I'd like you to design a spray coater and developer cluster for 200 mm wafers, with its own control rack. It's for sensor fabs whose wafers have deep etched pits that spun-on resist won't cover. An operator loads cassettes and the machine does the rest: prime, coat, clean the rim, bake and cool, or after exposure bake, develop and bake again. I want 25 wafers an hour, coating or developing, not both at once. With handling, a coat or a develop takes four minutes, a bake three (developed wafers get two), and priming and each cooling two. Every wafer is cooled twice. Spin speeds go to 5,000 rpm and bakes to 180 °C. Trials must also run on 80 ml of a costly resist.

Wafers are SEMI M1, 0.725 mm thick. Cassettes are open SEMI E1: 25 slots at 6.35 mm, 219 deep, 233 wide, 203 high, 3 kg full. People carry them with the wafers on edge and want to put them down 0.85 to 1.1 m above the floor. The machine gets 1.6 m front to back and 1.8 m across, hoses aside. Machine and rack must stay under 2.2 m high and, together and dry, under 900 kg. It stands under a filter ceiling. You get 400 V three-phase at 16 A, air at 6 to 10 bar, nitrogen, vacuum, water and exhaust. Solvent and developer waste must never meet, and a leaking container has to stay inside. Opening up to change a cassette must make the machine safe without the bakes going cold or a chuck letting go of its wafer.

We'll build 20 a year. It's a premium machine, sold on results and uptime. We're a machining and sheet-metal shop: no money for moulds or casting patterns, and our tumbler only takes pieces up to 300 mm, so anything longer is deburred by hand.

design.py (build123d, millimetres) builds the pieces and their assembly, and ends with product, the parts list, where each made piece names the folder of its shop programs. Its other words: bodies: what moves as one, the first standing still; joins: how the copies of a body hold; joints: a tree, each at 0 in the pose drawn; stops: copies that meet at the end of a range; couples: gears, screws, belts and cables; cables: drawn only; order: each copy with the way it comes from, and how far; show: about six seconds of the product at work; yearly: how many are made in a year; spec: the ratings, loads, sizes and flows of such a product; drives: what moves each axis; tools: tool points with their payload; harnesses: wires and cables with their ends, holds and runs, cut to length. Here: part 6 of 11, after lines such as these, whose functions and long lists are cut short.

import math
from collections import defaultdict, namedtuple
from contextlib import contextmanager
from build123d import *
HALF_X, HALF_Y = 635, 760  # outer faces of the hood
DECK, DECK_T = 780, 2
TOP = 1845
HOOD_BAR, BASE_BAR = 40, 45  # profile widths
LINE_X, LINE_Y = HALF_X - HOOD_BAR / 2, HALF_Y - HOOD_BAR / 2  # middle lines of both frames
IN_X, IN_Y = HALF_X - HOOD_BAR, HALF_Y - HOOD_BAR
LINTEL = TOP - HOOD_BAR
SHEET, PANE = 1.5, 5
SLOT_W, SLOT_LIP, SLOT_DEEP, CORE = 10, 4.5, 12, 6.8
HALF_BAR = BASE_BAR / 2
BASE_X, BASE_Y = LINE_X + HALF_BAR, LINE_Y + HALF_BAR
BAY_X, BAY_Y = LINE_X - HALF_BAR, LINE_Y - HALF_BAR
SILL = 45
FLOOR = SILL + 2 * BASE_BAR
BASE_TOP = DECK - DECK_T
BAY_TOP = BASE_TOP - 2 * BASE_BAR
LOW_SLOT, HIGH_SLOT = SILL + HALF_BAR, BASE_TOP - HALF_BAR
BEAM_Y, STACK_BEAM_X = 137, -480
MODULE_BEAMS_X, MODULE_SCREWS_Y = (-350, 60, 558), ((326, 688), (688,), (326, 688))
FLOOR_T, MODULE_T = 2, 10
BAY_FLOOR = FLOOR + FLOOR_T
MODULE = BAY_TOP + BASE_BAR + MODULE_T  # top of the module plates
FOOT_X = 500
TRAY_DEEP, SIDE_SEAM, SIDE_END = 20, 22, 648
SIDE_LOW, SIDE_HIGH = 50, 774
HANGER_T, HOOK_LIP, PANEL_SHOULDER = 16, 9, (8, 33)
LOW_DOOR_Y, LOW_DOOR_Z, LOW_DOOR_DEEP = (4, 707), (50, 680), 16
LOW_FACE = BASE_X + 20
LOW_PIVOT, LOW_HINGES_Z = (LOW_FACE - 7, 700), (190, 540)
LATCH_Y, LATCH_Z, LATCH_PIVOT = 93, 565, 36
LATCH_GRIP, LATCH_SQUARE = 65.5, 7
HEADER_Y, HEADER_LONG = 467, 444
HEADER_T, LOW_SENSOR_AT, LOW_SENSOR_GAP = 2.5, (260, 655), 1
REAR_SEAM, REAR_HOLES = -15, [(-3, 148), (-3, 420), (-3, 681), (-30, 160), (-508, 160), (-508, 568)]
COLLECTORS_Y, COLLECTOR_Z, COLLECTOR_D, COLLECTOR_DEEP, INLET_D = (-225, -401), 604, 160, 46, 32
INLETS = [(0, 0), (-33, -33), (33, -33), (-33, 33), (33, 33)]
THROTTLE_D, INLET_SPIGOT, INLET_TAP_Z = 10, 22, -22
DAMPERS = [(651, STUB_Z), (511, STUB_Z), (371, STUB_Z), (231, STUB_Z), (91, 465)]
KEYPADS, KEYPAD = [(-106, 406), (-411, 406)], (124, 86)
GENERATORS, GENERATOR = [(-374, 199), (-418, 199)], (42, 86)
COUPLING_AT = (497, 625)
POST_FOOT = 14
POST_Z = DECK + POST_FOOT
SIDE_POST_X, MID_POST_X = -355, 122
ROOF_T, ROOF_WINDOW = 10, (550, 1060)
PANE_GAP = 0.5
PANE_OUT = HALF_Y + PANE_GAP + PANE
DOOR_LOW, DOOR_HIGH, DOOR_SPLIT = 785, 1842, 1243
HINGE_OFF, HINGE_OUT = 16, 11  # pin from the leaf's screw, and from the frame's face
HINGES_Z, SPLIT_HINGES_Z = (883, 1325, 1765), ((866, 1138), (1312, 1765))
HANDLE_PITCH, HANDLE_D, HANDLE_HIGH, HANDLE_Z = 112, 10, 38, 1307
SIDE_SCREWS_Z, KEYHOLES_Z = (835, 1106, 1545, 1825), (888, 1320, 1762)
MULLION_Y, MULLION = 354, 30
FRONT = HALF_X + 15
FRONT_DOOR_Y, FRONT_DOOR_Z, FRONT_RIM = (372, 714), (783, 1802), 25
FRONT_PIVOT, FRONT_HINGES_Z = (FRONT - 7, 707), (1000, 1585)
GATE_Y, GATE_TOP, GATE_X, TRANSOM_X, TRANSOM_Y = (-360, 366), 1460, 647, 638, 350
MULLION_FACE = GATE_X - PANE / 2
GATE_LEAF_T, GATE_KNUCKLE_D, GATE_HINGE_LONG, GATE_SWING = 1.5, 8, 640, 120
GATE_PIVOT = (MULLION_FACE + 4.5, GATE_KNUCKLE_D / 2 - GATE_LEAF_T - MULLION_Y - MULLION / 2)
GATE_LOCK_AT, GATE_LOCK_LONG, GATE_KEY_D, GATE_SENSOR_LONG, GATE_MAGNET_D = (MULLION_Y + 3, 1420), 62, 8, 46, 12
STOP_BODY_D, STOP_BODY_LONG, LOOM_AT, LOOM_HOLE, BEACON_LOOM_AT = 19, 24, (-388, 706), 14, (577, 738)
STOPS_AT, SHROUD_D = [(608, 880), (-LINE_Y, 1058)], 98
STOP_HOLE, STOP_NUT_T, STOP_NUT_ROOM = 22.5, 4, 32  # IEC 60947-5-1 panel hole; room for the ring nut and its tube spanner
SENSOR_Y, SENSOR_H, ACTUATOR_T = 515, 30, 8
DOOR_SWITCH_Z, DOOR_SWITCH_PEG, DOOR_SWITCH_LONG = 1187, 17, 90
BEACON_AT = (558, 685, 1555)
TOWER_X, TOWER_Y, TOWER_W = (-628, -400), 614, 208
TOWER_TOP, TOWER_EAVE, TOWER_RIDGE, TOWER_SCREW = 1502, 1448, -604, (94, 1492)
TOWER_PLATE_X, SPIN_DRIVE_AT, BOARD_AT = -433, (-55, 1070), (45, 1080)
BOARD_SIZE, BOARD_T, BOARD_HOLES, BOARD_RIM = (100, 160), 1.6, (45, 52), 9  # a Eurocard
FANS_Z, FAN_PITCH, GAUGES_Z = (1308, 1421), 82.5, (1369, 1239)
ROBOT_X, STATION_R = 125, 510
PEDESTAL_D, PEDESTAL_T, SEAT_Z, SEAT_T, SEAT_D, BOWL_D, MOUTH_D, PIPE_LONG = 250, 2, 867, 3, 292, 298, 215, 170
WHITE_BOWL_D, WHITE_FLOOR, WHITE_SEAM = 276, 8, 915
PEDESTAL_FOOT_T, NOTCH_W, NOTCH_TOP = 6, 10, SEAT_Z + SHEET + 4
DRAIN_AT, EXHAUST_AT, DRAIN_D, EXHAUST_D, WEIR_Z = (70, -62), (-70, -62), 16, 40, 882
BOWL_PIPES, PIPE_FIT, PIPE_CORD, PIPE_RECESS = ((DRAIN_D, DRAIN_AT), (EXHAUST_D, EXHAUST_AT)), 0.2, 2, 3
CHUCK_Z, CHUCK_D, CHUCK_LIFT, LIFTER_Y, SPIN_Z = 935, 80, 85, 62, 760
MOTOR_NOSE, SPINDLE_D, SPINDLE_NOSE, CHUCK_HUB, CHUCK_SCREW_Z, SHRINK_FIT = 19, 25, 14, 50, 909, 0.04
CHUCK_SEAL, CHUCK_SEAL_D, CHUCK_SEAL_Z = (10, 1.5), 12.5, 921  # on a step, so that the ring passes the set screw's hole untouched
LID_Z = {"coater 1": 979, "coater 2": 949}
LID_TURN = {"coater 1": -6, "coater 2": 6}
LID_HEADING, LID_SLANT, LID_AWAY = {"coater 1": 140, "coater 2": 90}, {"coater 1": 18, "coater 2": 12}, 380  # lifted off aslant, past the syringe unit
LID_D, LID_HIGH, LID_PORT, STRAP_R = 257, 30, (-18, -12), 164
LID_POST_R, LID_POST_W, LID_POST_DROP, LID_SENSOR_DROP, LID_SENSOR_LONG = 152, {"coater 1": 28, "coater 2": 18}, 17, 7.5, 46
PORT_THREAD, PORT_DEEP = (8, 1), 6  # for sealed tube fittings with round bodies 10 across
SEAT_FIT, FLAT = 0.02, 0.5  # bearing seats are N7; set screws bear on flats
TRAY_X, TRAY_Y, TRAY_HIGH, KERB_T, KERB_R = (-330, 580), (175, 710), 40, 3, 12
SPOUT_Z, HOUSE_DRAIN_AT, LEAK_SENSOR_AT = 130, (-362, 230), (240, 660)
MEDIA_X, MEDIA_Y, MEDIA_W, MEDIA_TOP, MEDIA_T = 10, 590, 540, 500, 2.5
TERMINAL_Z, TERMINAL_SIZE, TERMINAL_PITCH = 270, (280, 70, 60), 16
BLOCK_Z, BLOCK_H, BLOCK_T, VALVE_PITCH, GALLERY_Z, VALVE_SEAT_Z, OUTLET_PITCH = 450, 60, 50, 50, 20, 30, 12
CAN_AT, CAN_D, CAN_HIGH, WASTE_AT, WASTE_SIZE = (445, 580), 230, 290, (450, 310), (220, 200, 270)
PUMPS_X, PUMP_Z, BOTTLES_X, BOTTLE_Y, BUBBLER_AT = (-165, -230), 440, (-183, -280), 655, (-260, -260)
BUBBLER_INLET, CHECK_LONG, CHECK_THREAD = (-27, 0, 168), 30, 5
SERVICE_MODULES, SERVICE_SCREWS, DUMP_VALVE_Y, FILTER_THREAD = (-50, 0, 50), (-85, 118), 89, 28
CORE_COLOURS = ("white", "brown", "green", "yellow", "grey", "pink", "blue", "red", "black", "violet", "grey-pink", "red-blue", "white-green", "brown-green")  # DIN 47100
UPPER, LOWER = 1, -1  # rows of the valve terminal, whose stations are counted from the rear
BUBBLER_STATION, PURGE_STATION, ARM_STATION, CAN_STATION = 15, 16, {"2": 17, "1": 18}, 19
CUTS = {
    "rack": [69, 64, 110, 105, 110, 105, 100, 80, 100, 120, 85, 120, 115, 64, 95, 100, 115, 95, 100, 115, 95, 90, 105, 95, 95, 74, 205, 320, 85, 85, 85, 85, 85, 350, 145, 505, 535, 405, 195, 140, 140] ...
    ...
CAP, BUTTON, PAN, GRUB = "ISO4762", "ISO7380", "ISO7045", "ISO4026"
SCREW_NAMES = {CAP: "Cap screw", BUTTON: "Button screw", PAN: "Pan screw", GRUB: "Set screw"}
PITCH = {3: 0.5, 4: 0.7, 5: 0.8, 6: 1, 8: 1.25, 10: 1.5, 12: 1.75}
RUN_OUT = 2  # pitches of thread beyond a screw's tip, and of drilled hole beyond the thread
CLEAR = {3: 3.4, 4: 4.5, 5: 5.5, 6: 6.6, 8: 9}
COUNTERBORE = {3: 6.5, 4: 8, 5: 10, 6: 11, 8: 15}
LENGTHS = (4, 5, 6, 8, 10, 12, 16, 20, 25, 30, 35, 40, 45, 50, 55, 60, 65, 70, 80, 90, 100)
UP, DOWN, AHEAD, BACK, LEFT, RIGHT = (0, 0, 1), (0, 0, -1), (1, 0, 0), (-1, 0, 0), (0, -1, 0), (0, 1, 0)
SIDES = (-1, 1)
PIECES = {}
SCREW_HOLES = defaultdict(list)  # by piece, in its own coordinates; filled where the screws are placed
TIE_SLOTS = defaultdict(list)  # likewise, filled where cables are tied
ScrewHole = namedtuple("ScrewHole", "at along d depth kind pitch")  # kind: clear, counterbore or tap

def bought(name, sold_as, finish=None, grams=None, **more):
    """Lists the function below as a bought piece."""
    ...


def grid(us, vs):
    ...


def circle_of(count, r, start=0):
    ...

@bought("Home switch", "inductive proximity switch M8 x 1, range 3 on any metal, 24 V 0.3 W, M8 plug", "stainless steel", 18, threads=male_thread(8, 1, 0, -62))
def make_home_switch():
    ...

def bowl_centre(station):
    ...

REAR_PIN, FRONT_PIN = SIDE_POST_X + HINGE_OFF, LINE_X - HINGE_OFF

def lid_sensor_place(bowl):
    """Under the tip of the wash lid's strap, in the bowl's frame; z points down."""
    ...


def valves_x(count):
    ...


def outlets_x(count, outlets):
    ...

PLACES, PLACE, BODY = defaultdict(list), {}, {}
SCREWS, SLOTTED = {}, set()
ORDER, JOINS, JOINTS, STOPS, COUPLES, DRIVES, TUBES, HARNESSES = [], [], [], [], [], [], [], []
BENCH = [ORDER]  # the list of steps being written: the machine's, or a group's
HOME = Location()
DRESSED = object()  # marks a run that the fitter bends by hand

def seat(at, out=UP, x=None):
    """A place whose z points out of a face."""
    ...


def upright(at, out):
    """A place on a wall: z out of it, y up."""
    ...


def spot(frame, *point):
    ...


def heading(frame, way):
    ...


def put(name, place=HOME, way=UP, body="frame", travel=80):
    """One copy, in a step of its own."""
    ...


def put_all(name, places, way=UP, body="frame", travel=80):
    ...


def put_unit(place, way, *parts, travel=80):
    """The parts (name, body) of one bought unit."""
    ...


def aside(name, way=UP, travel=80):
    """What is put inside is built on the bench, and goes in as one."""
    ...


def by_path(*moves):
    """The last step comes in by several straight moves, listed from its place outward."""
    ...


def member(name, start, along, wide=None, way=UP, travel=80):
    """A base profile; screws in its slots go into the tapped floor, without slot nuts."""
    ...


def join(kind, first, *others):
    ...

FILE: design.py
def drill(copy, place, start, end, d, kind, pitch=None):
    """Notes a hole in a copy, from start to end under a place."""
    own, name = PLACE[copy].inverse() * place, copy.rpartition("-")[0]
    pitch = pitch or PITCH[d] if kind == "tap" else 0
    hole = ScrewHole(tuple(round(v, 3) + 0 for v in spot(own, 0, 0, -start)), tuple(heading(own, DOWN)), d, round(end - start, 3), kind, pitch)
    if hole not in SCREW_HOLES[name]:
        SCREW_HOLES[name].append(hole)
        if kind == "tap" and "bought" in PIECES[name]:
            PIECES[name].setdefault("threads", []).append({"male": False, "d": d, "pitch": pitch, "from": list(hole.at), "to": spot(own, 0, 0, -end)})


def screw_in(name, place, into, depth, start=0, travel=80):
    """A piece that goes by its own thread into a hole tapped from start to depth under its place."""
    thread = PIECES[name]["threads"][0]
    drill(into, place, start, depth, thread["d"], "tap", thread["pitch"])
    return put(name, place, heading(place, UP), BODY[into], travel)


def tap_ports(copy, out, *points):
    """Threads for tube fittings, at points in the piece's own coordinates."""
    for at in points:
        drill(copy, PLACE[copy] * seat(at, out), 0, PORT_DEEP, PORT_THREAD[0], "tap", PORT_THREAD[1])


def screw_name(kind, d, length):
    name = f"{SCREW_NAMES[kind]} M{d}x{length}"
    SCREWS[name] = (kind, d, length)
    bought(name, f"{kind} M{d}x{length}", "stainless steel")
    return name


def on_face(frame, face, level, points):
    """Places on a face such as "+z" or "-y" of a frame, with points as in across()."""
    k = "xyz".index(face[1])
    out = tuple(int(face[0] + "1") * (i == k) for i in range(3))
    return [frame * seat((*p[:k], level, *p[k:]), out) for p in points]


def fix(kind, d, frame, face, level, points, grip, through, into, sunk=0, bite=None, end_on=False, travel=None, past=0):
    """Screws on a face at level, through grip of metal (their heads sunk into it) and on into a tapped hole.
    Through a round wall the clearance hole runs on past the grip."""
    slotted = into in SLOTTED and not end_on
    reach = grip - sunk + (HALF_BAR + 1.5 if slotted else bite or 2.2 * d)
    length = max(n for n in LENGTHS if n <= reach + 1e-6)
    places = on_face(frame, face, level, points)
    for place in places:
        for copy in [through] if isinstance(through, str) else through:
            drill(copy, place, 0, grip + past, CLEAR[d], "clear")
            if sunk:
                drill(copy, place, 0, sunk, COUNTERBORE[d], "counterbore")
        drill(into, place, grip, sunk + length + 2 * PITCH[d], d, "tap")
    return put_all(screw_name(kind, d, length), [place * Pos(0, 0, -sunk) for place in places], heading(places[0], UP), BODY[into], travel or length + sunk + 2)


def grub(d, length, frame, face, level, point, wall_t, into, travel=None):
    """A set screw through a wall, its tip on the shaft behind; it goes in with threadlocker."""
    place, = on_face(frame, face, level, [point])
    drill(into, place, 0, wall_t + d / 2, d, "tap")
    return put(screw_name(GRUB, d, length), place * Pos(0, 0, length - wall_t), heading(place, UP), BODY[into], travel or wall_t + 2)


def facing(side, axis):
    return ("-" if side < 0 else "+") + axis


def joint(name, kind, on, moves, at, axis, span=None, **more):
    JOINTS.append({"name": name, "type": kind, "on": on, "moves": moves, "at": list(at), "axis": list(axis), **({"range": list(span)} if span else {}), **more})


def stop(name, at, *between):
    STOPS.append({"joint": name, "at": at, "between": list(between)})


def drive(name, by, rated, peak, speed, brake=False):
    DRIVES.append({"joint": name, "by": list(by), "rated": rated, "peak": peak, "speed": speed, "brake": brake})


def air_lift(name, cylinder, stroke, newtons, speed, lands=None):
    """An upright guided air cylinder; its piston stops at both ends, unless its load lands on a seat first."""
    joint(name, "slide", "frame", name, PLACE[cylinder[0]].position, UP, (0, stroke))
    stop(name, 0, *(lands or cylinder))
    stop(name, stroke, *cylinder)
    drive(name, cylinder, newtons, newtons, speed)


def bearing(number, place, way, inner_body, outer_body):
    for ring in ("inner", "outer"):
        bought(f"Bearing {number} {ring}", f"BEARING {number}")
    return put_unit(place, way, (f"Bearing {number} inner", inner_body), (f"Bearing {number} outer", outer_body), travel=40)


def o_ring(bore, cord, place, way, body, travel=40):
    name = f"O-ring {bore}x{cord}"
    bought(name, f"ORING {bore}x{cord}", "black rubber", material="rubber FFKM")
    return put(name, place, way, body, travel)


def bow_handle(place, t, on):
    """A handle along the place's x, screwed from behind a wall t thick."""
    handle = put("Bow handle", place, heading(place, UP), BODY[on])
    fix(BUTTON, 5, place, "-z", -t, grid((-HANDLE_PITCH / 2, HANDLE_PITCH / 2), [0]), t, on, handle)


def stop_button(place, t, on):
    """Through a wall t thick under the place, with its ring nut behind."""
    put("Stop button", place * Pos(0, 0, -6), heading(place, UP), BODY[on], 40)
    put("Stop nut", place * seat((0, 0, -t), DOWN), heading(place, DOWN), BODY[on], 35)


def welded_handle(place, on):
    join("weld", on, put("Bow handle", place, heading(place, UP), BODY[on]))  # TIG


def tube(d, finish, *through):
    """A soft line through (body, frame, point, way)."""
    TUBES.append({"d": d, "finish": finish, "through": [[body, spot(frame, *point), heading(frame, way)] for body, frame, point, way in through]})


def port(copy, at, out, row=None, pitch=TERMINAL_PITCH, by="fitting"):
    """The end of a cable, a hose or a row of hoses, in its piece's own coordinates."""
    end = {"on": copy, "by": by, "at": spot(PLACE[copy], *at), "out": heading(PLACE[copy], out)}
    if row:
        end.update(row=heading(PLACE[copy], row), pitch=pitch)
    return end


def open_end(at, out):
    """It goes on to the building's supply."""
    return {"by": "open", "at": list(at), "out": list(out)}


def fork(at, along, **held):
    """A breakout, or a tie."""
    return {**held, "at": list(at), "along": list(along)}


def tied(copy, at, along, out, d):
    """A bundle d across, tied to a sheet at a point of its face; notes the tie's two slots."""
    own = PLACE[copy].inverse() * seat(at, out, along)
    TIE_SLOTS[copy.rpartition("-")[0]] += [own * Pos(0, s * (d / 2 + 2)) for s in SIDES]
    return fork(spot(seat(at, out), 0, 0, d / 2), along, tie=copy)


def taped(copy, at, along, out, d):
    """Likewise on a self-adhesive mount."""
    return fork(spot(seat(at, out), 0, 0, d / 2), along, by="tape", on=copy)


def bends(r, *corners):
    """Guiding points round each inner corner of a way; ends and holds may stand for their places."""
    at, points = [Vector(*(c["at"] if isinstance(c, dict) else c)) for c in corners], []
    for before, here, after in zip(at, at[1:], at[2:]):
        back, on = (before - here).normalized(), (after - here).normalized()
        half = math.acos(back.dot(on)) / 2
        points += [here + back * (r / math.tan(half)), here + (back + on).normalized() * (r / math.sin(half) - r), here + on * (r / math.tan(half))]
    return [[round(v, 1) for v in point] for point in points]


def plug(board, ref):
    return {"board": board, "ref": ref, "out": heading(PLACE[board], UP), "fitted_in_place": True, "keyed": "label"}


def cores(nets, amps=(), first=1, colours=CORE_COLOURS):
    """A cable's cores, from pin first of its plug on; those past the listed amps carry signals."""
    return [[net, str(first + k), str(k + 1), "green-yellow" if net.endswith("PE") else colours[k], amps[k] if k < len(amps) else 0.05] for k, net in enumerate(nets)]


def straight(first, second):
    """The length between two holds that lie in line, else 0."""
    if "along" not in first or "along" not in second:
        return 0
    gap = Vector(*second["at"]) - Vector(*first["at"])
    return round(gap.length + 0.2, 1) * all(gap.cross(Vector(*hold["along"])).length < 4 for hold in (first, second))


def harness(name, lines, *runs, wires=(), after=None):
    """Lines (line, from, to[, cores]) and wires (net, (end, pin), (end, pin), size, amps), laid after the last step or the one named.
    A run lists ends, forks and guiding points, and may close with its cover, the duct that it lies in, or DRESSED."""
    nodes, routes, cuts = [], [], iter(CUTS.get(name, ()))

    def key(node):
        if node not in nodes:
            nodes.append(node)
        return f"{'X' if 'out' in node else 'H'}{nodes.index(node) + 1}"

    for run in runs:
        route, points, behind = {"via": [key(run[0])]}, [], run[0]
        for item in run[1:]:
            if item is DRESSED:
                route["dressed"] = True
            elif isinstance(item, str):
                route["in" if item in PLACE else "cover"] = item
            elif isinstance(item, dict):
                route["via"] += [not points and straight(behind, item) or next(cuts, 0), *points, key(item)]
                points, behind = [], item
            else:
                points.append(list(item))
        routes.append(route)
    HARNESSES.append({"name": name, "after": after or BENCH[-1][-1]["put"][0], "runs": routes,
                      "ends": {key(node): node for node in nodes if "out" in node}, "holds": {key(node): node for node in nodes if "along" in node},
                      "cables": [dict(zip(("kind", "d", "from", "to", "cores"), (*line, key(start), key(end), *more))) for line, start, end, *more in lines],
                      "wires": [[net, *[f"{key(node)}.{pin}" for node, pin in (start, end)], size, amps] for net, start, end, size, amps in wires]})


def cable(name, line, start, *way, nets=(), amps=()):
    """One cable from start to the last of way; without nets it is ready-made."""
    harness(name, [(line, start, way[-1], *[cores(nets, amps)][:len(nets)])], (start, *way))


def hose(name, line, start, *way, count=1):
    """One hose, or several side by side, from start to the last of way."""
    harness(name, [(line, start, way[-1])] * count, (start, *way, *["ties"][:count - 1]))


# ---------------------------------------------------------------- layout: base

side_rail, end_rail, long_beam, base_post, stack_beam, module_beam, module, deck = {}, {}, {}, {}, {}, {}, {}, {}
waste, media_panel, terminal, valve_bank = {}, {}, {}, {}


def base_ring(level, z):
    """End rails, long beams and side rails of one level, bolted through into each other's cores."""
    cores = (z - HALF_BAR, z + HALF_BAR)
    beam_bolts = cores if level == "Upper" else cores[1:]  # the robot's foot keeps the lower beams upright
    cross = [(STACK_BEAM_X, cores[1:]), *[(x, cores[:1]) for x in MODULE_BEAMS_X]] if level == "Upper" else []
    end_rail[level, -1] = member("End rail", (-LINE_X, BAY_Y, z), LEFT, UP)
    for s in SIDES:
        long_beam[level, s] = member("Long beam", (-BAY_X, s * BEAM_Y, z), AHEAD, (0, 0, s))
        fix(BUTTON, 8, HOME, "-x", -BASE_X, grid([s * BEAM_Y], beam_bolts), BASE_BAR, end_rail[level, -1], long_beam[level, s], SLOT_DEEP, end_on=True)
    end_rail[level, 1] = member("End rail", (LINE_X, -BAY_Y, z), RIGHT, UP)
    for s in SIDES:
        fix(BUTTON, 8, HOME, "+x", BASE_X, grid([s * BEAM_Y], beam_bolts), BASE_BAR, end_rail[level, 1], long_beam[level, s], SLOT_DEEP, end_on=True)
        beams = [member("Stack beam" if x == STACK_BEAM_X else "Module beam", (x, s * (BEAM_Y + HALF_BAR), sum(zs) / len(zs)), (0, s, 0), UP) for x, zs in cross]
        for beam, (x, zs) in zip(beams, cross):
            fix(BUTTON, 8, HOME, facing(-s, "y"), s * (BEAM_Y - HALF_BAR), grid([x], zs), BASE_BAR, long_beam[level, s], beam, SLOT_DEEP, end_on=True)
        side_rail[level, s] = member(f"{level} side rail", (-BASE_X, s * LINE_Y, z), AHEAD, (0, 0, s), (0, s, 0))
        for beam, (x, zs) in [*zip(beams, cross), *[(end_rail[level, e], (e * LINE_X, cores)) for e in SIDES]]:
            fix(BUTTON, 8, HOME, facing(s, "y"), s * BASE_Y, grid([x], zs), BASE_BAR, side_rail[level, s], beam, SLOT_DEEP, end_on=True)
        if beams:
            stack_beam[s], *module_beam[s] = beams


def lay_base_frame():
    base_ring("Lower", SILL + BASE_BAR)
    for x, s in grid((-FOOT_X, FOOT_X), SIDES):
        drill(side_rail["Lower", s], seat((x, s * LINE_Y, SILL), DOWN), 0, BASE_BAR, 12, "tap")
        drill(side_rail["Lower", s], seat((x, s * LINE_Y, SILL), DOWN), 0, SLOT_DEEP, COUNTERBORE[8], "counterbore")
        put("Levelling foot", Pos(x, s * LINE_Y), DOWN)
    with aside("floor"):
        floor = put("Bay floor")
        for s in SIDES:
            kerb = put("Tray kerb", Pos(sum(TRAY_X) / 2, s * sum(TRAY_Y) / 2, BAY_FLOOR))
            media_panel[s] = put("Media panel", upright((MEDIA_X, s * MEDIA_Y, 0), (0, s, 0)))
            join("weld", floor, kerb, media_panel[s])  # TIG, the kerb all round
        join("weld", floor, put("Conduit plate"))
    posts = {(e, s): ((e * BAY_X, s * LINE_Y), AHEAD, [(e * (BAY_X - HALF_BAR), s * LINE_Y)] * 2, side_rail, s) for e, s in grid(SIDES, SIDES)}
    posts[-1, 0] = ((-LINE_X, REAR_SEAM), RIGHT, [(-LINE_X, REAR_SEAM - e * HALF_BAR) for e in SIDES], end_rail, -1)  # each bolt in the core that the panels' screws leave free
    rear = {(-1, -1): "Coater rear base post", (-1, 0): "Middle base post", (-1, 1): "Developer rear base post"}
    for key, (at, wide, cores, rails, s) in posts.items():
        base_post[key] = member(rear.get(key, "Base post"), (*at, FLOOR), UP, wide)
        fix(CAP, 8, HOME, "-z", SILL, cores[:1], 2 * BASE_BAR, rails["Lower", s], base_post[key], SLOT_DEEP, 22, True)
    lay_robot()
    with aside("upper ring", travel=200):
        base_ring("Upper", BASE_TOP - BASE_BAR)
    for key, (at, wide, cores, rails, s) in posts.items():
        fix(CAP, 8, HOME, "+z", BASE_TOP, cores[1:], 2 * BASE_BAR, rails["Upper", s], base_post[key], SLOT_DEEP, 22, True)


def lay_module_plates():
    for s, name in zip(SIDES, ("Coater module plate", "Developer module plate")):
        module[s] = put(name)
        for beam, x, ys in zip(module_beam[s], MODULE_BEAMS_X, MODULE_SCREWS_Y):
            fix(CAP, 6, HOME, "+z", MODULE, [(x, s * y) for y in ys], MODULE_T, module[s], beam)


def lay_deck():
    for s, side in zip(SIDES, ("Coater", "Developer")):
        for e, number, x in ((1, 1, 540), (-1, 2, -181)):
            deck[e, s] = put(f"{side} {number} deck", way=(0, s, 0), travel=200)
            fix(BUTTON, 5, HOME, "+z", DECK, [(x, s * LINE_Y)], DECK_T, deck[e, s], side_rail["Upper", s])
        fix(BUTTON, 5, HOME, "+z", DECK, grid([LINE_X], (s * 75, s * 300)), DECK_T, deck[1, s], end_rail["Upper", 1])


def lay_rear_services():
    wall_at = lambda y, z: upright((-BAY_X, y, z), BACK)
    plate = put("Damper plate", way=BACK)
    fix(BUTTON, 5, HOME, "+y", REAR_SEAM + BASE_BAR + 2, grid([-LINE_X], (315, 615)), 2, plate, base_post[-1, 0])
    fix(BUTTON, 5, HOME, "-y", BAY_Y - 2, [(-LINE_X, 480)], 2, plate, base_post[-1, 1])
    for at in DAMPERS:
        damper = put("Exhaust damper", wall_at(*at), BACK, travel=120)
        fix(BUTTON, 4, wall_at(*at), "-z", -2, [(0, -51), (0, 80)], 2, plate, damper, travel=60)
    put("Water coupling", upright((-BAY_X, *COUPLING_AT), BACK), BACK)
    put("Nut M12", upright((-BAY_X + 2, *COUPLING_AT), AHEAD), AHEAD)
    plate = put("Collector plate", way=AHEAD, travel=120)
    fix(BUTTON, 5, HOME, "+x", -BAY_X + 2, grid([REAR_SEAM - HALF_BAR], (200, 615)), 2, plate, base_post[-1, 0])
    fix(BUTTON, 5, HOME, "+y", -BAY_Y + 2, [(-LINE_X, 410)], 2, plate, base_post[-1, -1])
    for y in COLLECTORS_Y:
        place = wall_at(y, COLLECTOR_Z)
        put("Exhaust collector", place, BACK)
        if y == COLLECTORS_Y[0]:
            with aside("primer exhaust", AHEAD):
                inlets = put("Inlet block", place)
                screw_in("Primer ejector", place * seat((-(COLLECTOR_D + 15) / 2, INLETS[1][1], INLET_TAP_Z), BACK), inlets, 17, travel=20)
        else:
            inlets = put("Inlet block", place, AHEAD)
        tap_ports(inlets, RIGHT, *[(x, 70, INLET_TAP_Z) for x, y in INLETS if y > 0])
        fix(CAP, 4, place, "+z", COLLECTOR_DEEP, circle_of(2, COLLECTOR_D / 2 + 2.1), COLLECTOR_DEEP + 2, plate, inlets, bite=12)  # the heads hold the rim
    for at in KEYPADS:
        unit = put("Pump controller", wall_at(*at), BACK)
        fix(BUTTON, 4, wall_at(*at), "-z", -2, [(-30, 0), (45, 0)], 2, plate, unit, travel=60)
    for at in GENERATORS:
        unit = put("Ultrasonic generator", wall_at(*at), BACK, travel=180)
        fix(BUTTON, 4, wall_at(*at), "+z", 3, [(0, -50), (0, 50)], 3, unit, plate, bite=4)


def lay_media_bay():
    """Solvent, resist and primer stand on the coater side, developer and rinse water on the other."""
    unit = put("Service unit", upright((-BAY_X, REAR_SEAM + HALF_BAR, 250), AHEAD), AHEAD)
    fix(BUTTON, 5, PLACE[unit], "+z", 4, grid([0], SERVICE_SCREWS), 4, unit, base_post[-1, 0], travel=120)
    for k in (2, 3, 4):
        join("weld", f"Exhaust damper-{k}", put("Damper cap", PLACE[f"Exhaust damper-{k}"], AHEAD))  # hot gas
    for s, name, count, fed_from, outlets in ((-1, "Solvent block", 2, [1], 1), (1, "Developer block", 4, SIDES, 2)):
        out, panel = (0, s, 0), media_panel[s]
        terminal[s] = put("Valve terminal", PLACE[panel] * Pos(0, TERMINAL_Z), out)
        fix(BUTTON, 5, PLACE[terminal[s]], "-z", -MEDIA_T, [(e * (TERMINAL_SIZE[0] / 2 - 9), 0) for e in SIDES], MEDIA_T, panel, terminal[s])
        place = PLACE[panel] * Pos(0, BLOCK_Z)
        with aside(name.lower(), out):
            valve_bank[s] = put(name, place)
            tap_ports(valve_bank[s], RIGHT, *[(x, BLOCK_H / 2, VALVE_SEAT_Z + 3) for x in outlets_x(count, outlets)])
            for x in valves_x(count):
                screw_in("Dispense valve", place * Pos(x, 0, BLOCK_T), valve_bank[s], BLOCK_T - VALVE_SEAT_Z - RUN_OUT * 1.5)
            for e in fed_from:
                screw_in("Filter capsule", place * seat((e * (count * VALVE_PITCH / 2 + 10), 0, GALLERY_Z), (e, 0, 0)), valve_bank[s], FILTER_THREAD + RUN_OUT * 1.5)
        fix(CAP, 5, place, "+z", BLOCK_T, [(e * (count * VALVE_PITCH / 2 - 2), e * 21) for e in SIDES], BLOCK_T, valve_bank[s], panel, 20, 5)
        join("glue", "Bay floor-1", put("Leak sensor", Pos(LEAK_SENSOR_AT[0], s * LEAK_SENSOR_AT[1], BAY_FLOOR)))
        waste[s] = put("Waste can" if s < 0 else "Drain tank", Pos(WASTE_AT[0], s * WASTE_AT[1], BAY_FLOOR))
        join("rests", waste[s], "Bay floor-1")
        by_path((0, 0, TRAY_HIGH + 5), (400, 0, 0))
    for pump_x, bottle_x in zip(PUMPS_X, BOTTLES_X):
        pump = put("Dosing pump", upright((pump_x, -MEDIA_Y, PUMP_Z), LEFT), LEFT)
        fix(BUTTON, 4, PLACE[pump], "+z", 4, grid([0], (-29, 29)), 4, pump, media_panel[-1], bite=6)
        join("rests", put("Resist bottle", Pos(bottle_x, -BOTTLE_Y, BAY_FLOOR)), "Bay floor-1")
        by_path((0, 0, TRAY_HIGH + 5), (0, -200, 0))
    with aside("bubbler"):
        bubbler = put("Bubbler", Pos(*BUBBLER_AT, BAY_FLOOR))
        screw_in("Bubbler check valve", PLACE[bubbler] * seat(BUBBLER_INLET, BACK, UP), bubbler, CHECK_THREAD + RUN_OUT, travel=20)
    join("rests", bubbler, "Bay floor-1")
    purge = work_port(-1, PURGE_STATION, UPPER)
    screw_in("Purge check valve", seat(purge["at"], purge["out"], UP), terminal[-1], CHECK_THREAD + RUN_OUT, travel=20)


def lay_rear_panels():
    middle = {s: REAR_SEAM + s * HALF_BAR for s in SIDES}
    for name, s, level, slot, ys, inner, outer in (
        ("Lower coater rear panel", -1, "Lower", LOW_SLOT, (-69, -387), (160, 566), (160, 330, 555)),
        ("Upper coater rear panel", -1, "Upper", HIGH_SLOT, (-60, -383, -675), (642,), (640,)),
        ("Lower exhaust rear panel", 1, "Lower", LOW_SLOT, (18, 653), (338,), (160, 337)),
        ("Upper exhaust rear panel", 1, "Upper", HIGH_SLOT, (41, 372, 675), (675,), (640,)),
    ):
        panel = put(name, way=BACK)
        for points, into in ((grid(ys, [slot]), end_rail[level, -1]), (grid([middle[s]], inner), base_post[-1, 0]), (grid([s * LINE_Y], outer), base_post[-1, s])):
            fix(PAN, 6, HOME, "-x", -BASE_X - SHEET, points, SHEET, panel, into)
    for k, (y, z) in enumerate(DAMPERS[1:]):
        join("weld", put("Exhaust stub", upright((-BAY_X, y, z), BACK), BACK), f"Exhaust damper-{k + 2}")  # hot gas


def lay_side_panels():
    for s in SIDES:
        out = (0, s, 0)
        join("rests", put("Pressure can", Pos(CAN_AT[0], s * CAN_AT[1], BAY_FLOOR)), "Bay floor-1")
        by_path((0, 0, TRAY_HIGH + 5), (-30, 0, 0), (0, s * 350, 0))
        lay_can_lines(s)
        hanger = put("Panel hanger", upright((0, s * BASE_Y, HIGH_SLOT), out), out)
        fix(CAP, 5, PLACE[hanger], "+z", HANGER_T, grid((-360, 360), [0]), HANGER_T, hanger, side_rail["Upper", s], 6)
        for name, x in (("Long side panel", (SIDE_SEAM - 2 - SIDE_END) / 2), ("Short side panel", (SIDE_SEAM + 2 + SIDE_END) / 2)):
            panel = put(name, upright((x, s * (BASE_Y + TRAY_DEEP + 1), (SIDE_LOW + SIDE_HIGH) / 2), (0, -s, 0)), out)
            by_path((0, 0, HOOK_LIP), (0, s * 80, 0))
            floor = seat((x, s * (BASE_Y - SLOT_DEEP), LOW_SLOT), out)
            drill(panel, floor, -PANEL_SHOULDER[1], SHEET - PANEL_SHOULDER[1], CLEAR[PANEL_SHOULDER[0]], "clear")
            screw_in("Panel screw", floor, side_rail["Lower", s], 14, travel=40)


def lay_lower_doors():
    for s, hand in zip(SIDES, ("left", "right")):
        header = put("Door header", Pos(0, s * HEADER_Y), DOWN, travel=30)
        fix(BUTTON, 5, PLACE[header], "-z", BAY_TOP - HEADER_T, grid([LINE_X], (-180, 180)), HEADER_T, header, end_rail["Upper", 1], travel=80)
        magnet = seat((LOW_FACE - SHEET, s * LOW_SENSOR_AT[0], LOW_SENSOR_AT[1]), BACK)
        proud = LOW_DOOR_DEEP - SHEET - PANE - LOW_SENSOR_GAP
        screw_in("Gate sensor", magnet * Pos(0, 0, PANE + LOW_SENSOR_GAP), header, 2 - proud, -proud - HEADER_T, travel=30)
        body, lever = f"{hand} lower door", f"{hand} latch"
        pivots = [seat((LOW_PIVOT[0], s * LOW_PIVOT[1], z), (0, 0, s)) for z in LOW_HINGES_Z]
        latch = upright((LOW_FACE, s * LATCH_Y, LATCH_Z), AHEAD)
        with aside(body, AHEAD, 120):
            door = put(body.capitalize(), upright((LOW_FACE, s * sum(LOW_DOOR_Y) / 2, sum(LOW_DOOR_Z) / 2), BACK), body=body)
            hinges = [put_unit(place, BACK, ("Lower hinge leaf", "frame"), ("Hinge flap", body)) for place in pivots]
            join("weld", door, *[flap for _, flap in hinges])  # TIG
            join("glue", door, put("Gate magnet", magnet, BACK, body))
            housing, handle = put_unit(latch, AHEAD, ("Latch housing", body), ("Latch lever", lever))
            fix(BUTTON, 4, latch, "-z", -SHEET, [(0, -56), (0, 54.5)], SHEET, door, housing, bite=5)
            cam = put("Latch cam", latch, BACK, lever, 20)
            fix(BUTTON, 5, latch, "-z", -LATCH_GRIP - 4, [(0, LATCH_PIVOT)], 0, [], handle, bite=12)
        by_path((0, 0, -14), (150, 0, 0))
        for leaf, _ in hinges:
            fix(BUTTON, 5, PLACE[leaf], "-y", BAY_Y - LOW_PIVOT[1] - 5, [(LINE_X - LOW_PIVOT[0], 0)], 5, leaf, base_post[1, s])
            by_path((0, -s * 40, 0), (-110, 0, 0), (0, s * 150, 0))
        joint(lever, "hinge", body, lever, spot(latch, 0, LATCH_PIVOT, 0), (s, 0, 0), (0, 90), holds_by=[housing, handle])
        joint(body, "hinge", "frame", body, pivots[0].position, (0, 0, s), (0, 90), holds_by="hand", after={lever: 90})  # shut, the latch's cam holds it
        stop(body, 0, door, header)

        place = seat((BASE_X, s * (BASE_Y - 25), sum(LOW_DOOR_Z) / 2), (0, 0, s))
        strip = put("Corner strip", place, AHEAD)
        fix(BUTTON, 5, place, "+x", LOW_FACE - BASE_X, grid([25 - HALF_BAR], (-210, 210)), LOW_FACE - BASE_X, strip, base_post[1, s], LOW_FACE - BASE_X - SHEET)


# ---------------------------------------------------------------- layout: hood

SIDE_NAME = {-1: "coater", 1: "developer"}
corner, middle_post, side_post, rear_post, mullion, top_rail = {}, {}, {}, {}, {}, {}


def bolt_hole(x, y, rail_below):
    """A tapped hole in the base, under a hole in the deck."""
    place = Pos(x, y, DECK)
    drill(rail_below, place, DECK_T, 31, 8, "tap")
    drill(deck[1 if x > ROBOT_X else -1, 1 if y > 0 else -1], place, 0, DECK_T, CLEAR[8], "clear")
    return seat((x, y, DECK), DOWN)


def hood_post(name, x, y, out, rail_below):
    under = bolt_hole(x, y, rail_below)
    place = seat((x, y, 0), UP, out)
    put("Post foot", place)
    post = put(name, place * Pos(0, 0, POST_Z))
    drill(post, under, POST_FOOT, 40, 8, "tap")
    return post


def lay_load_gate():
    body, pivot, behind = "load gate", Pos(*GATE_PIVOT, (DECK + GATE_TOP) / 2), seat((LINE_X - 10, *GATE_LOCK_AT), BACK)
    drill(mullion[1], behind, 0, MULLION_FACE - LINE_X + 10, 10, "clear")
    lock = screw_in("Gate lock", behind, mullion[1], 16, travel=20)
    with aside(body, AHEAD):
        gate = put("Load gate", body=body)
        leaf, flap = put_unit(pivot, LEFT, ("Gate hinge leaf", "frame"), ("Gate hinge flap", body))
        key = put("Gate key", seat((MULLION_FACE + PANE, *GATE_LOCK_AT), AHEAD), AHEAD, body)
        join("glue", gate, flap, key, put("Gate grip", way=AHEAD, body=body))
    fix(BUTTON, 5, pivot, "-y", -GATE_KNUCKLE_D / 2, grid([-26], (-240, 240)), GATE_LEAF_T, leaf, mullion[-1])
    joint(body, "hinge", "frame", body, pivot.position, DOWN, (0, GATE_SWING), holds_by=[lock, key])
    stop(body, 0, gate, mullion[1])


def lay_hood_frame():
    rail_z = TOP - HOOD_BAR / 2
    for s in SIDES:
        out, side, below = (0, s, 0), SIDE_NAME[s], side_rail["Upper", s]
        corner[-1, s] = hood_post(f"Hood {side} rear corner", -LINE_X, s * LINE_Y, BACK, below)
        corner[1, s] = hood_post(f"Hood {side} front corner", LINE_X, s * LINE_Y, out, below)
        side_post[s] = hood_post("Hood side post", SIDE_POST_X, s * LINE_Y, out, below)
        middle_post[s] = hood_post(f"Hood {side} middle post", MID_POST_X, s * LINE_Y, out, below)
        rear_post[s] = hood_post("Hood rear post", -LINE_X, s * HOOD_BAR / 2, BACK, end_rail["Upper", -1])
        under = bolt_hole(LINE_X, s * (MULLION_Y + 3), end_rail["Upper", 1])
        put("Post stud", Pos(LINE_X, s * (MULLION_Y + 3), DECK + 36))
        mullion[s] = put("Mullion", seat((0, 0, (DECK + LINTEL) / 2), (0, 0, s)))
        drill(mullion[s], under, 0, 40, 8, "tap")
    lay_load_gate()
    join("glue", put("Transom pane", travel=400), *mullion.values())  # silicone
    for s in SIDES:
        top_rail[0, s] = put("Hood side rail", seat((-IN_X, s * LINE_Y, rail_z), AHEAD, UP))
        for e in SIDES:
            fix(BUTTON, 8, HOME, facing(e, "x"), e * HALF_X, [(s * LINE_Y, rail_z)], HOOD_BAR, corner[e, s], top_rail[0, s], 8)
        for x, post in ((SIDE_POST_X, side_post[s]), (MID_POST_X, middle_post[s])):
            fix(BUTTON, 8, HOME, "+z", TOP, [(x, s * LINE_Y)], HOOD_BAR, top_rail[0, s], post, 8)
    for e, name, y, posts in ((-1, "Hood rear rail", HOOD_BAR / 2, rear_post), (1, "Hood front rail", MULLION_Y + 3, mullion)):
        top_rail[e, 0] = put(name, seat((e * LINE_X, -IN_Y, rail_z), RIGHT, UP))
        for s in SIDES:
            fix(BUTTON, 8, HOME, "+z", TOP, [(e * LINE_X, s * y)], HOOD_BAR, top_rail[e, 0], posts[s], 8)
            fix(BUTTON, 6, HOME, facing(s, "y"), s * HALF_Y, [(e * LINE_X, rail_z - 10)], HOOD_BAR, corner[e, s], top_rail[e, 0], 5, 16)


def interlock(place, rail_above, covered):
    with aside(f"interlock {len(PLACES['Interlock switch']) + 1}", DOWN, 20):
        parts = [put("Interlock switch", place * Pos(0, 0, -covered * SHEET))]
        parts += [put("Interlock cover", place, heading(place, BACK), travel=100) for _ in range(covered)]
    grip = 52 + covered * 2 * SHEET
    fix(CAP, 5, place, "-z", -grip, [(-38, 0), (14, 0)], grip, parts, rail_above, bite=13)
    return parts[0]


def lay_side_door(name, body, s, e, hinges_z, handle_z, catches_z):
    """A frameless door on side s, hinged toward end e, that shuts on the middle post."""
    out, pin_x, post = (0, s, 0), FRONT_PIN if e > 0 else REAR_PIN, corner[1, s] if e > 0 else side_post[s]
    hand = "Left" if e * s > 0 else "Right"
    inside = lambda x, z: upright((x, s * (HALF_Y + PANE_GAP), z), (0, -s, 0))
    on_post = lambda z: upright((MID_POST_X + e * HOOD_BAR / 2, s * LINE_Y, z), (e, 0, 0))
    if hinges_z[-1] > DOOR_SPLIT:
        interlock(seat((MID_POST_X + e * 78, s * LINE_Y, LINTEL), UP, (-e, 0, 0)), top_rail[0, s], name != "Syringe door")
        key_place = inside(MID_POST_X + e * 42, LINTEL - 30)
    else:
        switch = put("Door switch", on_post(DOOR_SWITCH_Z), (e, 0, 0), travel=20)
        drill(middle_post[s], on_post(DOOR_SWITCH_Z - DOOR_SWITCH_PEG), 0, 7, 5.1, "clear")
        fix(CAP, 4, PLACE[switch], "+z", 22, [(0, DOOR_SWITCH_PEG)], 22, switch, middle_post[s], 4)
        key_place = inside(MID_POST_X + e * 31, DOOR_SWITCH_Z)
    for z in catches_z:
        catch = put("Magnet catch", on_post(z), out)
        fix(CAP, 4, on_post(z), "+z", 15, [(0, 0)], 15, catch, middle_post[s], 4)
    with aside(body, out):
        door = put(name, Pos(0, s * (PANE_OUT - PANE / 2)), body=body)
        pins = []
        for z in hinges_z:
            place = upright((pin_x, s * HALF_Y, z), out)
            pin, flag = put_unit(place, out, (f"{hand} hinge pin", "frame"), (f"{hand} hinge flag", body))
            fix(BUTTON, 5, place, "-z", PANE_GAP, [(e * s * 17, 16)], PANE, door, flag, bite=5)
            pins.append(pin)
        bow_handle(seat((MID_POST_X + e * 44, s * PANE_OUT, handle_z), out, UP), PANE, door)
        for z in catches_z:
            plate = put("Catch plate", inside(MID_POST_X + e * 30, z), (0, -s, 0), body)
            join("glue", door, plate)
        key = put("Interlock key", key_place, (0, -s, 0), body)
        fix(BUTTON, 4, PLACE[key], "-z", -PANE, [(0, -15), (0, 15)], PANE, door, key, bite=5)
    for pin in pins:
        fix(BUTTON, 5, PLACE[pin], "+z", 12, [(-e * s * HINGE_OFF, -17)], 12, pin, post, 3)
    joint(body, "hinge", "frame", body, (pin_x, s * (HALF_Y + HINGE_OUT), hinges_z[0]), (0, 0, -e * s), (0, 100), holds_by=[catch, plate])
    stop(body, 0, plate, catch)

def lay_hood_skin():
    bracket = put("Beacon bracket", way=BACK)
    fix(BUTTON, 5, HOME, "-x", IN_X - 2, grid([LINE_Y], (BEACON_AT[2] - 20, BEACON_AT[2] - 48)), 2, bracket, corner[1, 1])
    base, *_ = put_unit(Pos(*BEACON_AT), BACK, *[(name, "frame") for name in ("Beacon base", "Green lamp", "Amber lamp", "Red lamp")])
    fix(BUTTON, 4, Pos(*BEACON_AT), "-z", -2, [(0, -22), (0, 22)], 2, bracket, base)

    place = upright((HALF_X + 1, *STOPS_AT[0]), AHEAD)
    with aside("front stop button"):
        foot, can = put("Stop can foot"), put("Stop can", place)
        join("weld", foot, can)  # TIG
        shroud = put("Stop shroud", place, AHEAD)
        stop_button(place * Pos(0, 0, 6), 6, shroud)
        fix(BUTTON, 4, place, "+z", 6, [(0, -27), (0, 27)], 6, shroud, can, bite=6)
    fix(BUTTON, 5, HOME, "+z", DECK + 2, [(LINE_X, STOPS_AT[0][0] + e * 56) for e in SIDES], 2 + DECK_T, [foot, deck[1, 1]], end_rail["Upper", 1])

    for s, hand in zip(SIDES, ("left", "right")):
        body = f"{hand} front door"
        pivots = [seat((FRONT_PIVOT[0], s * FRONT_PIVOT[1], z), (0, 0, s)) for z in FRONT_HINGES_Z]
        sensor = put("Door sensor", Pos(LINE_X, s * SENSOR_Y, LINTEL), AHEAD)
        fix(CAP, 4, PLACE[sensor], "-z", -SENSOR_H, [(0, -39), (0, 39)], SENSOR_H, sensor, top_rail[1, 0], 26)
        with aside(body, AHEAD, 120):
            frame = put("Front door frame", seat((FRONT, s * sum(FRONT_DOOR_Y) / 2, sum(FRONT_DOOR_Z) / 2), BACK, (0, s, 0)), body=body)
            hinges = [put_unit(place, BACK, ("Front hinge leaf", "frame"), ("Hinge flap", body)) for place in pivots]
            join("weld", frame, *[flap for _, flap in hinges])  # TIG
            pane = put(f"{hand.capitalize()} front pane", way=BACK, body=body)
            join("glue", frame, pane)
            bow_handle(seat((FRONT - SHEET, s * 436, HANDLE_Z), AHEAD, UP), PANE, pane)
            plate = put("Door actuator", seat((FRONT - SHEET - PANE, s * SENSOR_Y, LINTEL - 20), BACK, UP), BACK, body)
            join("glue", pane, plate)
        for leaf, _ in hinges:
            fix(BUTTON, 5, PLACE[leaf], "-y", IN_Y - FRONT_PIVOT[1] - 5, [(LINE_X - FRONT_PIVOT[0], 0)], 5, leaf, corner[1, s])
            by_path((0, -s * 160, 0), (0, 0, 1650 - PLACE[leaf].position.Z))
        joint(body, "hinge", "frame", body, pivots[0].position, (0, 0, s), (0, 90), holds_by=[sensor, plate])
        stop(body, 0, plate, sensor)
        with aside(f"{hand} corner", AHEAD):
            cover = put(f"{hand.capitalize()} corner trim", Pos(HALF_X, s * LINE_Y, (DECK + LINTEL) / 2))
            if s < 0:
                place = upright((FRONT, *STOPS_AT[1]), AHEAD)
                join("weld", cover, *put_all("Stop cheek", [Pos(HALF_X, -LINE_Y + e * (HOOD_BAR + SHEET) / 2, STOPS_AT[1][1]) for e in SIDES], AHEAD))  # TIG
                drill(cover, place, 0, SHEET, STOP_HOLE, "clear")
                drill(cover, upright((HALF_X, *STOPS_AT[1]), BACK), 0, SHEET, STOP_NUT_ROOM, "clear")
                drill(corner[1, s], place, FRONT - HALF_X, FRONT - IN_X, STOP_BODY_D + 1, "clear")
                stop_button(place, SHEET, cover)
        fix(BUTTON, 4, HOME, "+x", FRONT, grid([s * LINE_Y], (885, 1700)), FRONT - HALF_X, cover, corner[1, s], FRONT - HALF_X - SHEET)
    fascia = put("Fascia", seat((HALF_X, 0, TOP - HOOD_BAR / 2), RIGHT), AHEAD)
    fix(BUTTON, 4, HOME, "+x", FRONT, grid((-450, 450), [TOP - HOOD_BAR / 2]), FRONT - HALF_X, fascia, top_rail[1, 0], FRONT - HALF_X - SHEET)

    for s in SIDES:
        panel = put("Upper side panel", Pos(0, s * (HALF_Y + SHEET / 2)), (0, s, 0))
        for x, zs, into in ((-LINE_X, SIDE_SCREWS_Z, corner[-1, s]), (SIDE_POST_X, SIDE_SCREWS_Z[:3], side_post[s]), (SIDE_POST_X, SIDE_SCREWS_Z[3:], top_rail[0, s])):
            fix(BUTTON, 5, HOME, facing(s, "y"), s * (HALF_Y + SHEET), grid([x], zs), SHEET, panel, into)
        with aside(f"{SIDE_NAME[s]} rear pane", BACK):
            pane = put("Rear pane", upright((-HALF_X, s * HALF_Y / 2, 0), BACK))
            for y in (104, HALF_Y - 104):
                bow_handle(seat((-HALF_X - PANE, s * y, HANDLE_Z), BACK, UP), PANE, pane)
        for points, into in ((grid([s * LINE_Y], KEYHOLES_Z), corner[-1, s]), (grid([s * HOOD_BAR / 2], KEYHOLES_Z), rear_post[s]), ([(s * HALF_Y / 2, TOP - HOOD_BAR / 2)], top_rail[-1, 0])):
            fix(BUTTON, 5, HOME, "-x", -HALF_X - PANE, points, PANE, pane, into)
        lay_side_door("Rear side door", f"{SIDE_NAME[s]} 2 door", s, -1, HINGES_Z, HANDLE_Z, (1720, HANDLE_Z))
    lay_side_door("Front side door", "developer 1 door", 1, 1, HINGES_Z, HANDLE_Z, (HANDLE_Z,))
    lay_side_door("Coater door", "coater 1 door", -1, 1, SPLIT_HINGES_Z[0], 1016, (994,))
    lay_side_door("Syringe door", "syringe door", -1, 1, SPLIT_HINGES_Z[1], 1547, (1547,))

    for s in SIDES:
        lay_safety_loom(s)
    roof = put("Roof")
    for e in SIDES:
        fix(BUTTON, 5, HOME, "+z", TOP + ROOF_T, grid([e * LINE_X], (-500, 500)), ROOF_T, roof, top_rail[e, 0])


def lay_towers():
    back, front = TOWER_X
    for s, count in zip(SIDES, (2, 1)):
        place, side = Pos(0, s * TOWER_Y), SIDE_NAME[s].capitalize()
        with aside(f"{SIDE_NAME[s]} tower chassis"):
            base, plate = put("Tower base", place), put("Tower plate", place)
            join("weld", base, plate)  # TIG
        for x, into in ((-LINE_X, end_rail["Upper", -1]), (STACK_BEAM_X, stack_beam[s])):
            fix(CAP, 6, place, "+z", DECK + 12, [(x, 0)], 12 + DECK_T, [base, deck[-1, s]], into)
        unit = put("Spin drive", place * upright((TOWER_PLATE_X, *SPIN_DRIVE_AT), BACK))
        fix(BUTTON, 4, PLACE[unit], "-z", -3, [(0, -70), (0, 70)], 3, plate, unit)
        board = put("Axis board", place * upright((TOWER_PLATE_X, *BOARD_AT), BACK), BACK)
        fix(BUTTON, 3, PLACE[board], "+z", BOARD_T, grid(*[(-v, v) for v in BOARD_HOLES]), BOARD_T, board, plate, bite=5)
        lay_tower_cables(s, unit, board)
        lay_tower_power(s, unit, board)
        (lay_coater_bus if s < 0 else lay_developer_bus)(unit)
        with aside(f"{SIDE_NAME[s]} tower", travel=450):
            shell, face = put(f"{side} tower shell", place), put(f"{side} tower front", place, AHEAD)
            fix(BUTTON, 3, place, "-x", back, [(-TOWER_SCREW[0], TOWER_SCREW[1])], SHEET, shell, face, bite=4.5)
            for z in reversed(FANS_Z[:count]):
                fan = put("Fan", place * upright((back + SHEET, 0, z), AHEAD), DOWN, travel=700)
                guard = put("Fan guard", place * upright((back, 0, z), BACK), BACK)
                fix(BUTTON, 4, PLACE[guard], "+z", 1.6, grid(*[(-FAN_PITCH / 2, FAN_PITCH / 2)] * 2), 1.6 + SHEET, [guard, shell], fan)
            for z in GAUGES_Z[:count]:
                join("clamp", face, put("Gauge", place * upright((front, 0, z), AHEAD), AHEAD))  # by its own collar, which is not drawn
        for e, side in zip(SIDES, (face, shell)):
            fix(BUTTON, 3, place, facing(e, "y"), e * TOWER_W / 2, [(-500, DECK + 6)], SHEET, side, base)
        lay_cover_lines(s, count, shell)


# ---------------------------------------------------------------- layout: process stations

TOOLS = []


def station(angle):
    return Pos(ROBOT_X, 0) * Rot(0, 0, angle)


def lay_spinner(name):
    side = -1 if "coater" in name else 1
    place = Pos(*bowl_centre(name)) * Rot(0, 0, 90 + 90 * side)
    lift, spin, under = f"{name} chuck lift", f"{name} spin", MODULE - MODULE_T
    cylinder = put_unit(place * Pos(0, LIFTER_Y, under), DOWN, ("Chuck cylinder body", "frame"), ("Chuck cylinder rods", lift))
    if name.endswith("2"):
        by_path((0, 0, -80), (-250, 0, 0))
    fix(CAP, 5, place, "+z", MODULE, [(-14, LIFTER_Y - 8), (14, LIFTER_Y + 8)], MODULE_T, module[side], cylinder[0])
    with aside(f"{name} spindle", travel=200):
        motor = put_unit(place * Pos(0, 0, SPIN_Z), UP, ("Spin motor case", lift), ("Spin motor shaft", spin))
        shaft = put("Spindle shaft", place, body=spin)
        join("press", shaft, motor[1])  # shrunk on hot, so that no force reaches the motor's bearings
        carrier = put("Spindle carrier", place, body=lift, travel=180)
        fix(CAP, 4, place, "+z", SPIN_Z + 10, circle_of(4, 35, 45), 10, carrier, motor[0])
        o_ring(*CHUCK_SEAL, place * Pos(0, 0, CHUCK_SEAL_Z), UP, spin)
    fix(CAP, 5, place, "+z", SPIN_Z + 10, grid((-28, 28), [LIFTER_Y]), 10, carrier, cylinder[1], 5)
    air_lift(lift, cylinder, CHUCK_LIFT, 290, 100, (module[side], carrier))
    joint(spin, "hinge", lift, spin, spot(place, 0, 0, SPIN_Z), UP)
    drive(spin, motor, 1.27, 3.8, 36000)

    kind = {"coater 1": "White", "coater 2": "Coater"}.get(name, "Developer")
    with aside(f"{name} pedestal", travel=240):
        ring = put(f"{kind} bowl seat" if name in LID_Z else "Bowl seat", place)
        skirt, foot = put("Pedestal", place, DOWN, travel=160), put("Pedestal foot", place, DOWN)
        join("weld", skirt, ring, foot)  # TIG
    fix(CAP, 5, place, "-z", under, circle_of(2, 115, 150), MODULE_T, module[side], foot, 4, PEDESTAL_FOOT_T, travel=110)
    if name in LID_Z:
        proud = LID_POST_DROP - LID_SENSOR_DROP
        screw_in("Lid sensor", place * lid_sensor_place(name), ring, 2 - proud, -proud - SEAT_T, travel=30)
    with aside(f"{name} bowl", travel=240):
        bowl = collar = put(f"{kind} bowl", place)
        drain = put("Drain pipe", place * Pos(*DRAIN_AT, SEAT_Z + (WHITE_FLOOR if kind == "White" else SHEET)), DOWN)
        vent = put("Exhaust pipe", place * Pos(*EXHAUST_AT, WEIR_Z), DOWN)
        if kind == "White":
            join("press", bowl, drain, vent)
            for d, at in BOWL_PIPES:
                o_ring(d, PIPE_CORD, place * Pos(*at, SEAT_Z + PIPE_RECESS / 2), DOWN, "frame", PIPE_LONG)
        else:
            collar = put("Bowl collar", place)
            join("weld", bowl, drain, vent, collar)  # TIG, from inside; the drain's seam fills its chamfer and is dressed flush
    join("rests", bowl, ring)
    lay_spinner_lines(name, side)
    join("rests", put("Insert ring", place, travel=130), collar)
    with aside(f"{name} chuck", travel=120):
        head = put("Chuck" if side < 0 else "Developer chuck", place * Pos(0, 0, CHUCK_Z), body=spin)
        grub(5, 16, place, "+x", CHUCK_HUB / 2, (0, CHUCK_SCREW_Z), (CHUCK_HUB - SPINDLE_NOSE) / 2 + FLAT, head)
    TOOLS.append({"on": head, "at": spot(place, 0, 0, CHUCK_Z), "payload_kg": 0.1})
    join("rests", put(f"{kind} splash ring", place, travel=140), bowl)
    if name in LID_Z:
        body, top = f"{name} lid", place * Pos(0, 0, LID_Z[name]) * Rot(0, 0, LID_TURN[name])
        with aside(body):
            lid, strap = put("Wash lid", top, body=body), put("Lid strap", top, body=body)
            fix(BUTTON, 4, top, "+z", LID_HIGH + 2, grid([0], (-44, -62)), 2, strap, lid, bite=14)
            screw_in("Lid fitting", top * Pos(*LID_PORT, LID_HIGH), lid, 23)
        joint(body, "slide", "frame", body, top.position, heading(Rot(0, 0, LID_HEADING[name]) * Rot(0, LID_SLANT[name], 0), UP), (0, LID_AWAY), loose=True)  # a hand lifts it off; nothing guides it
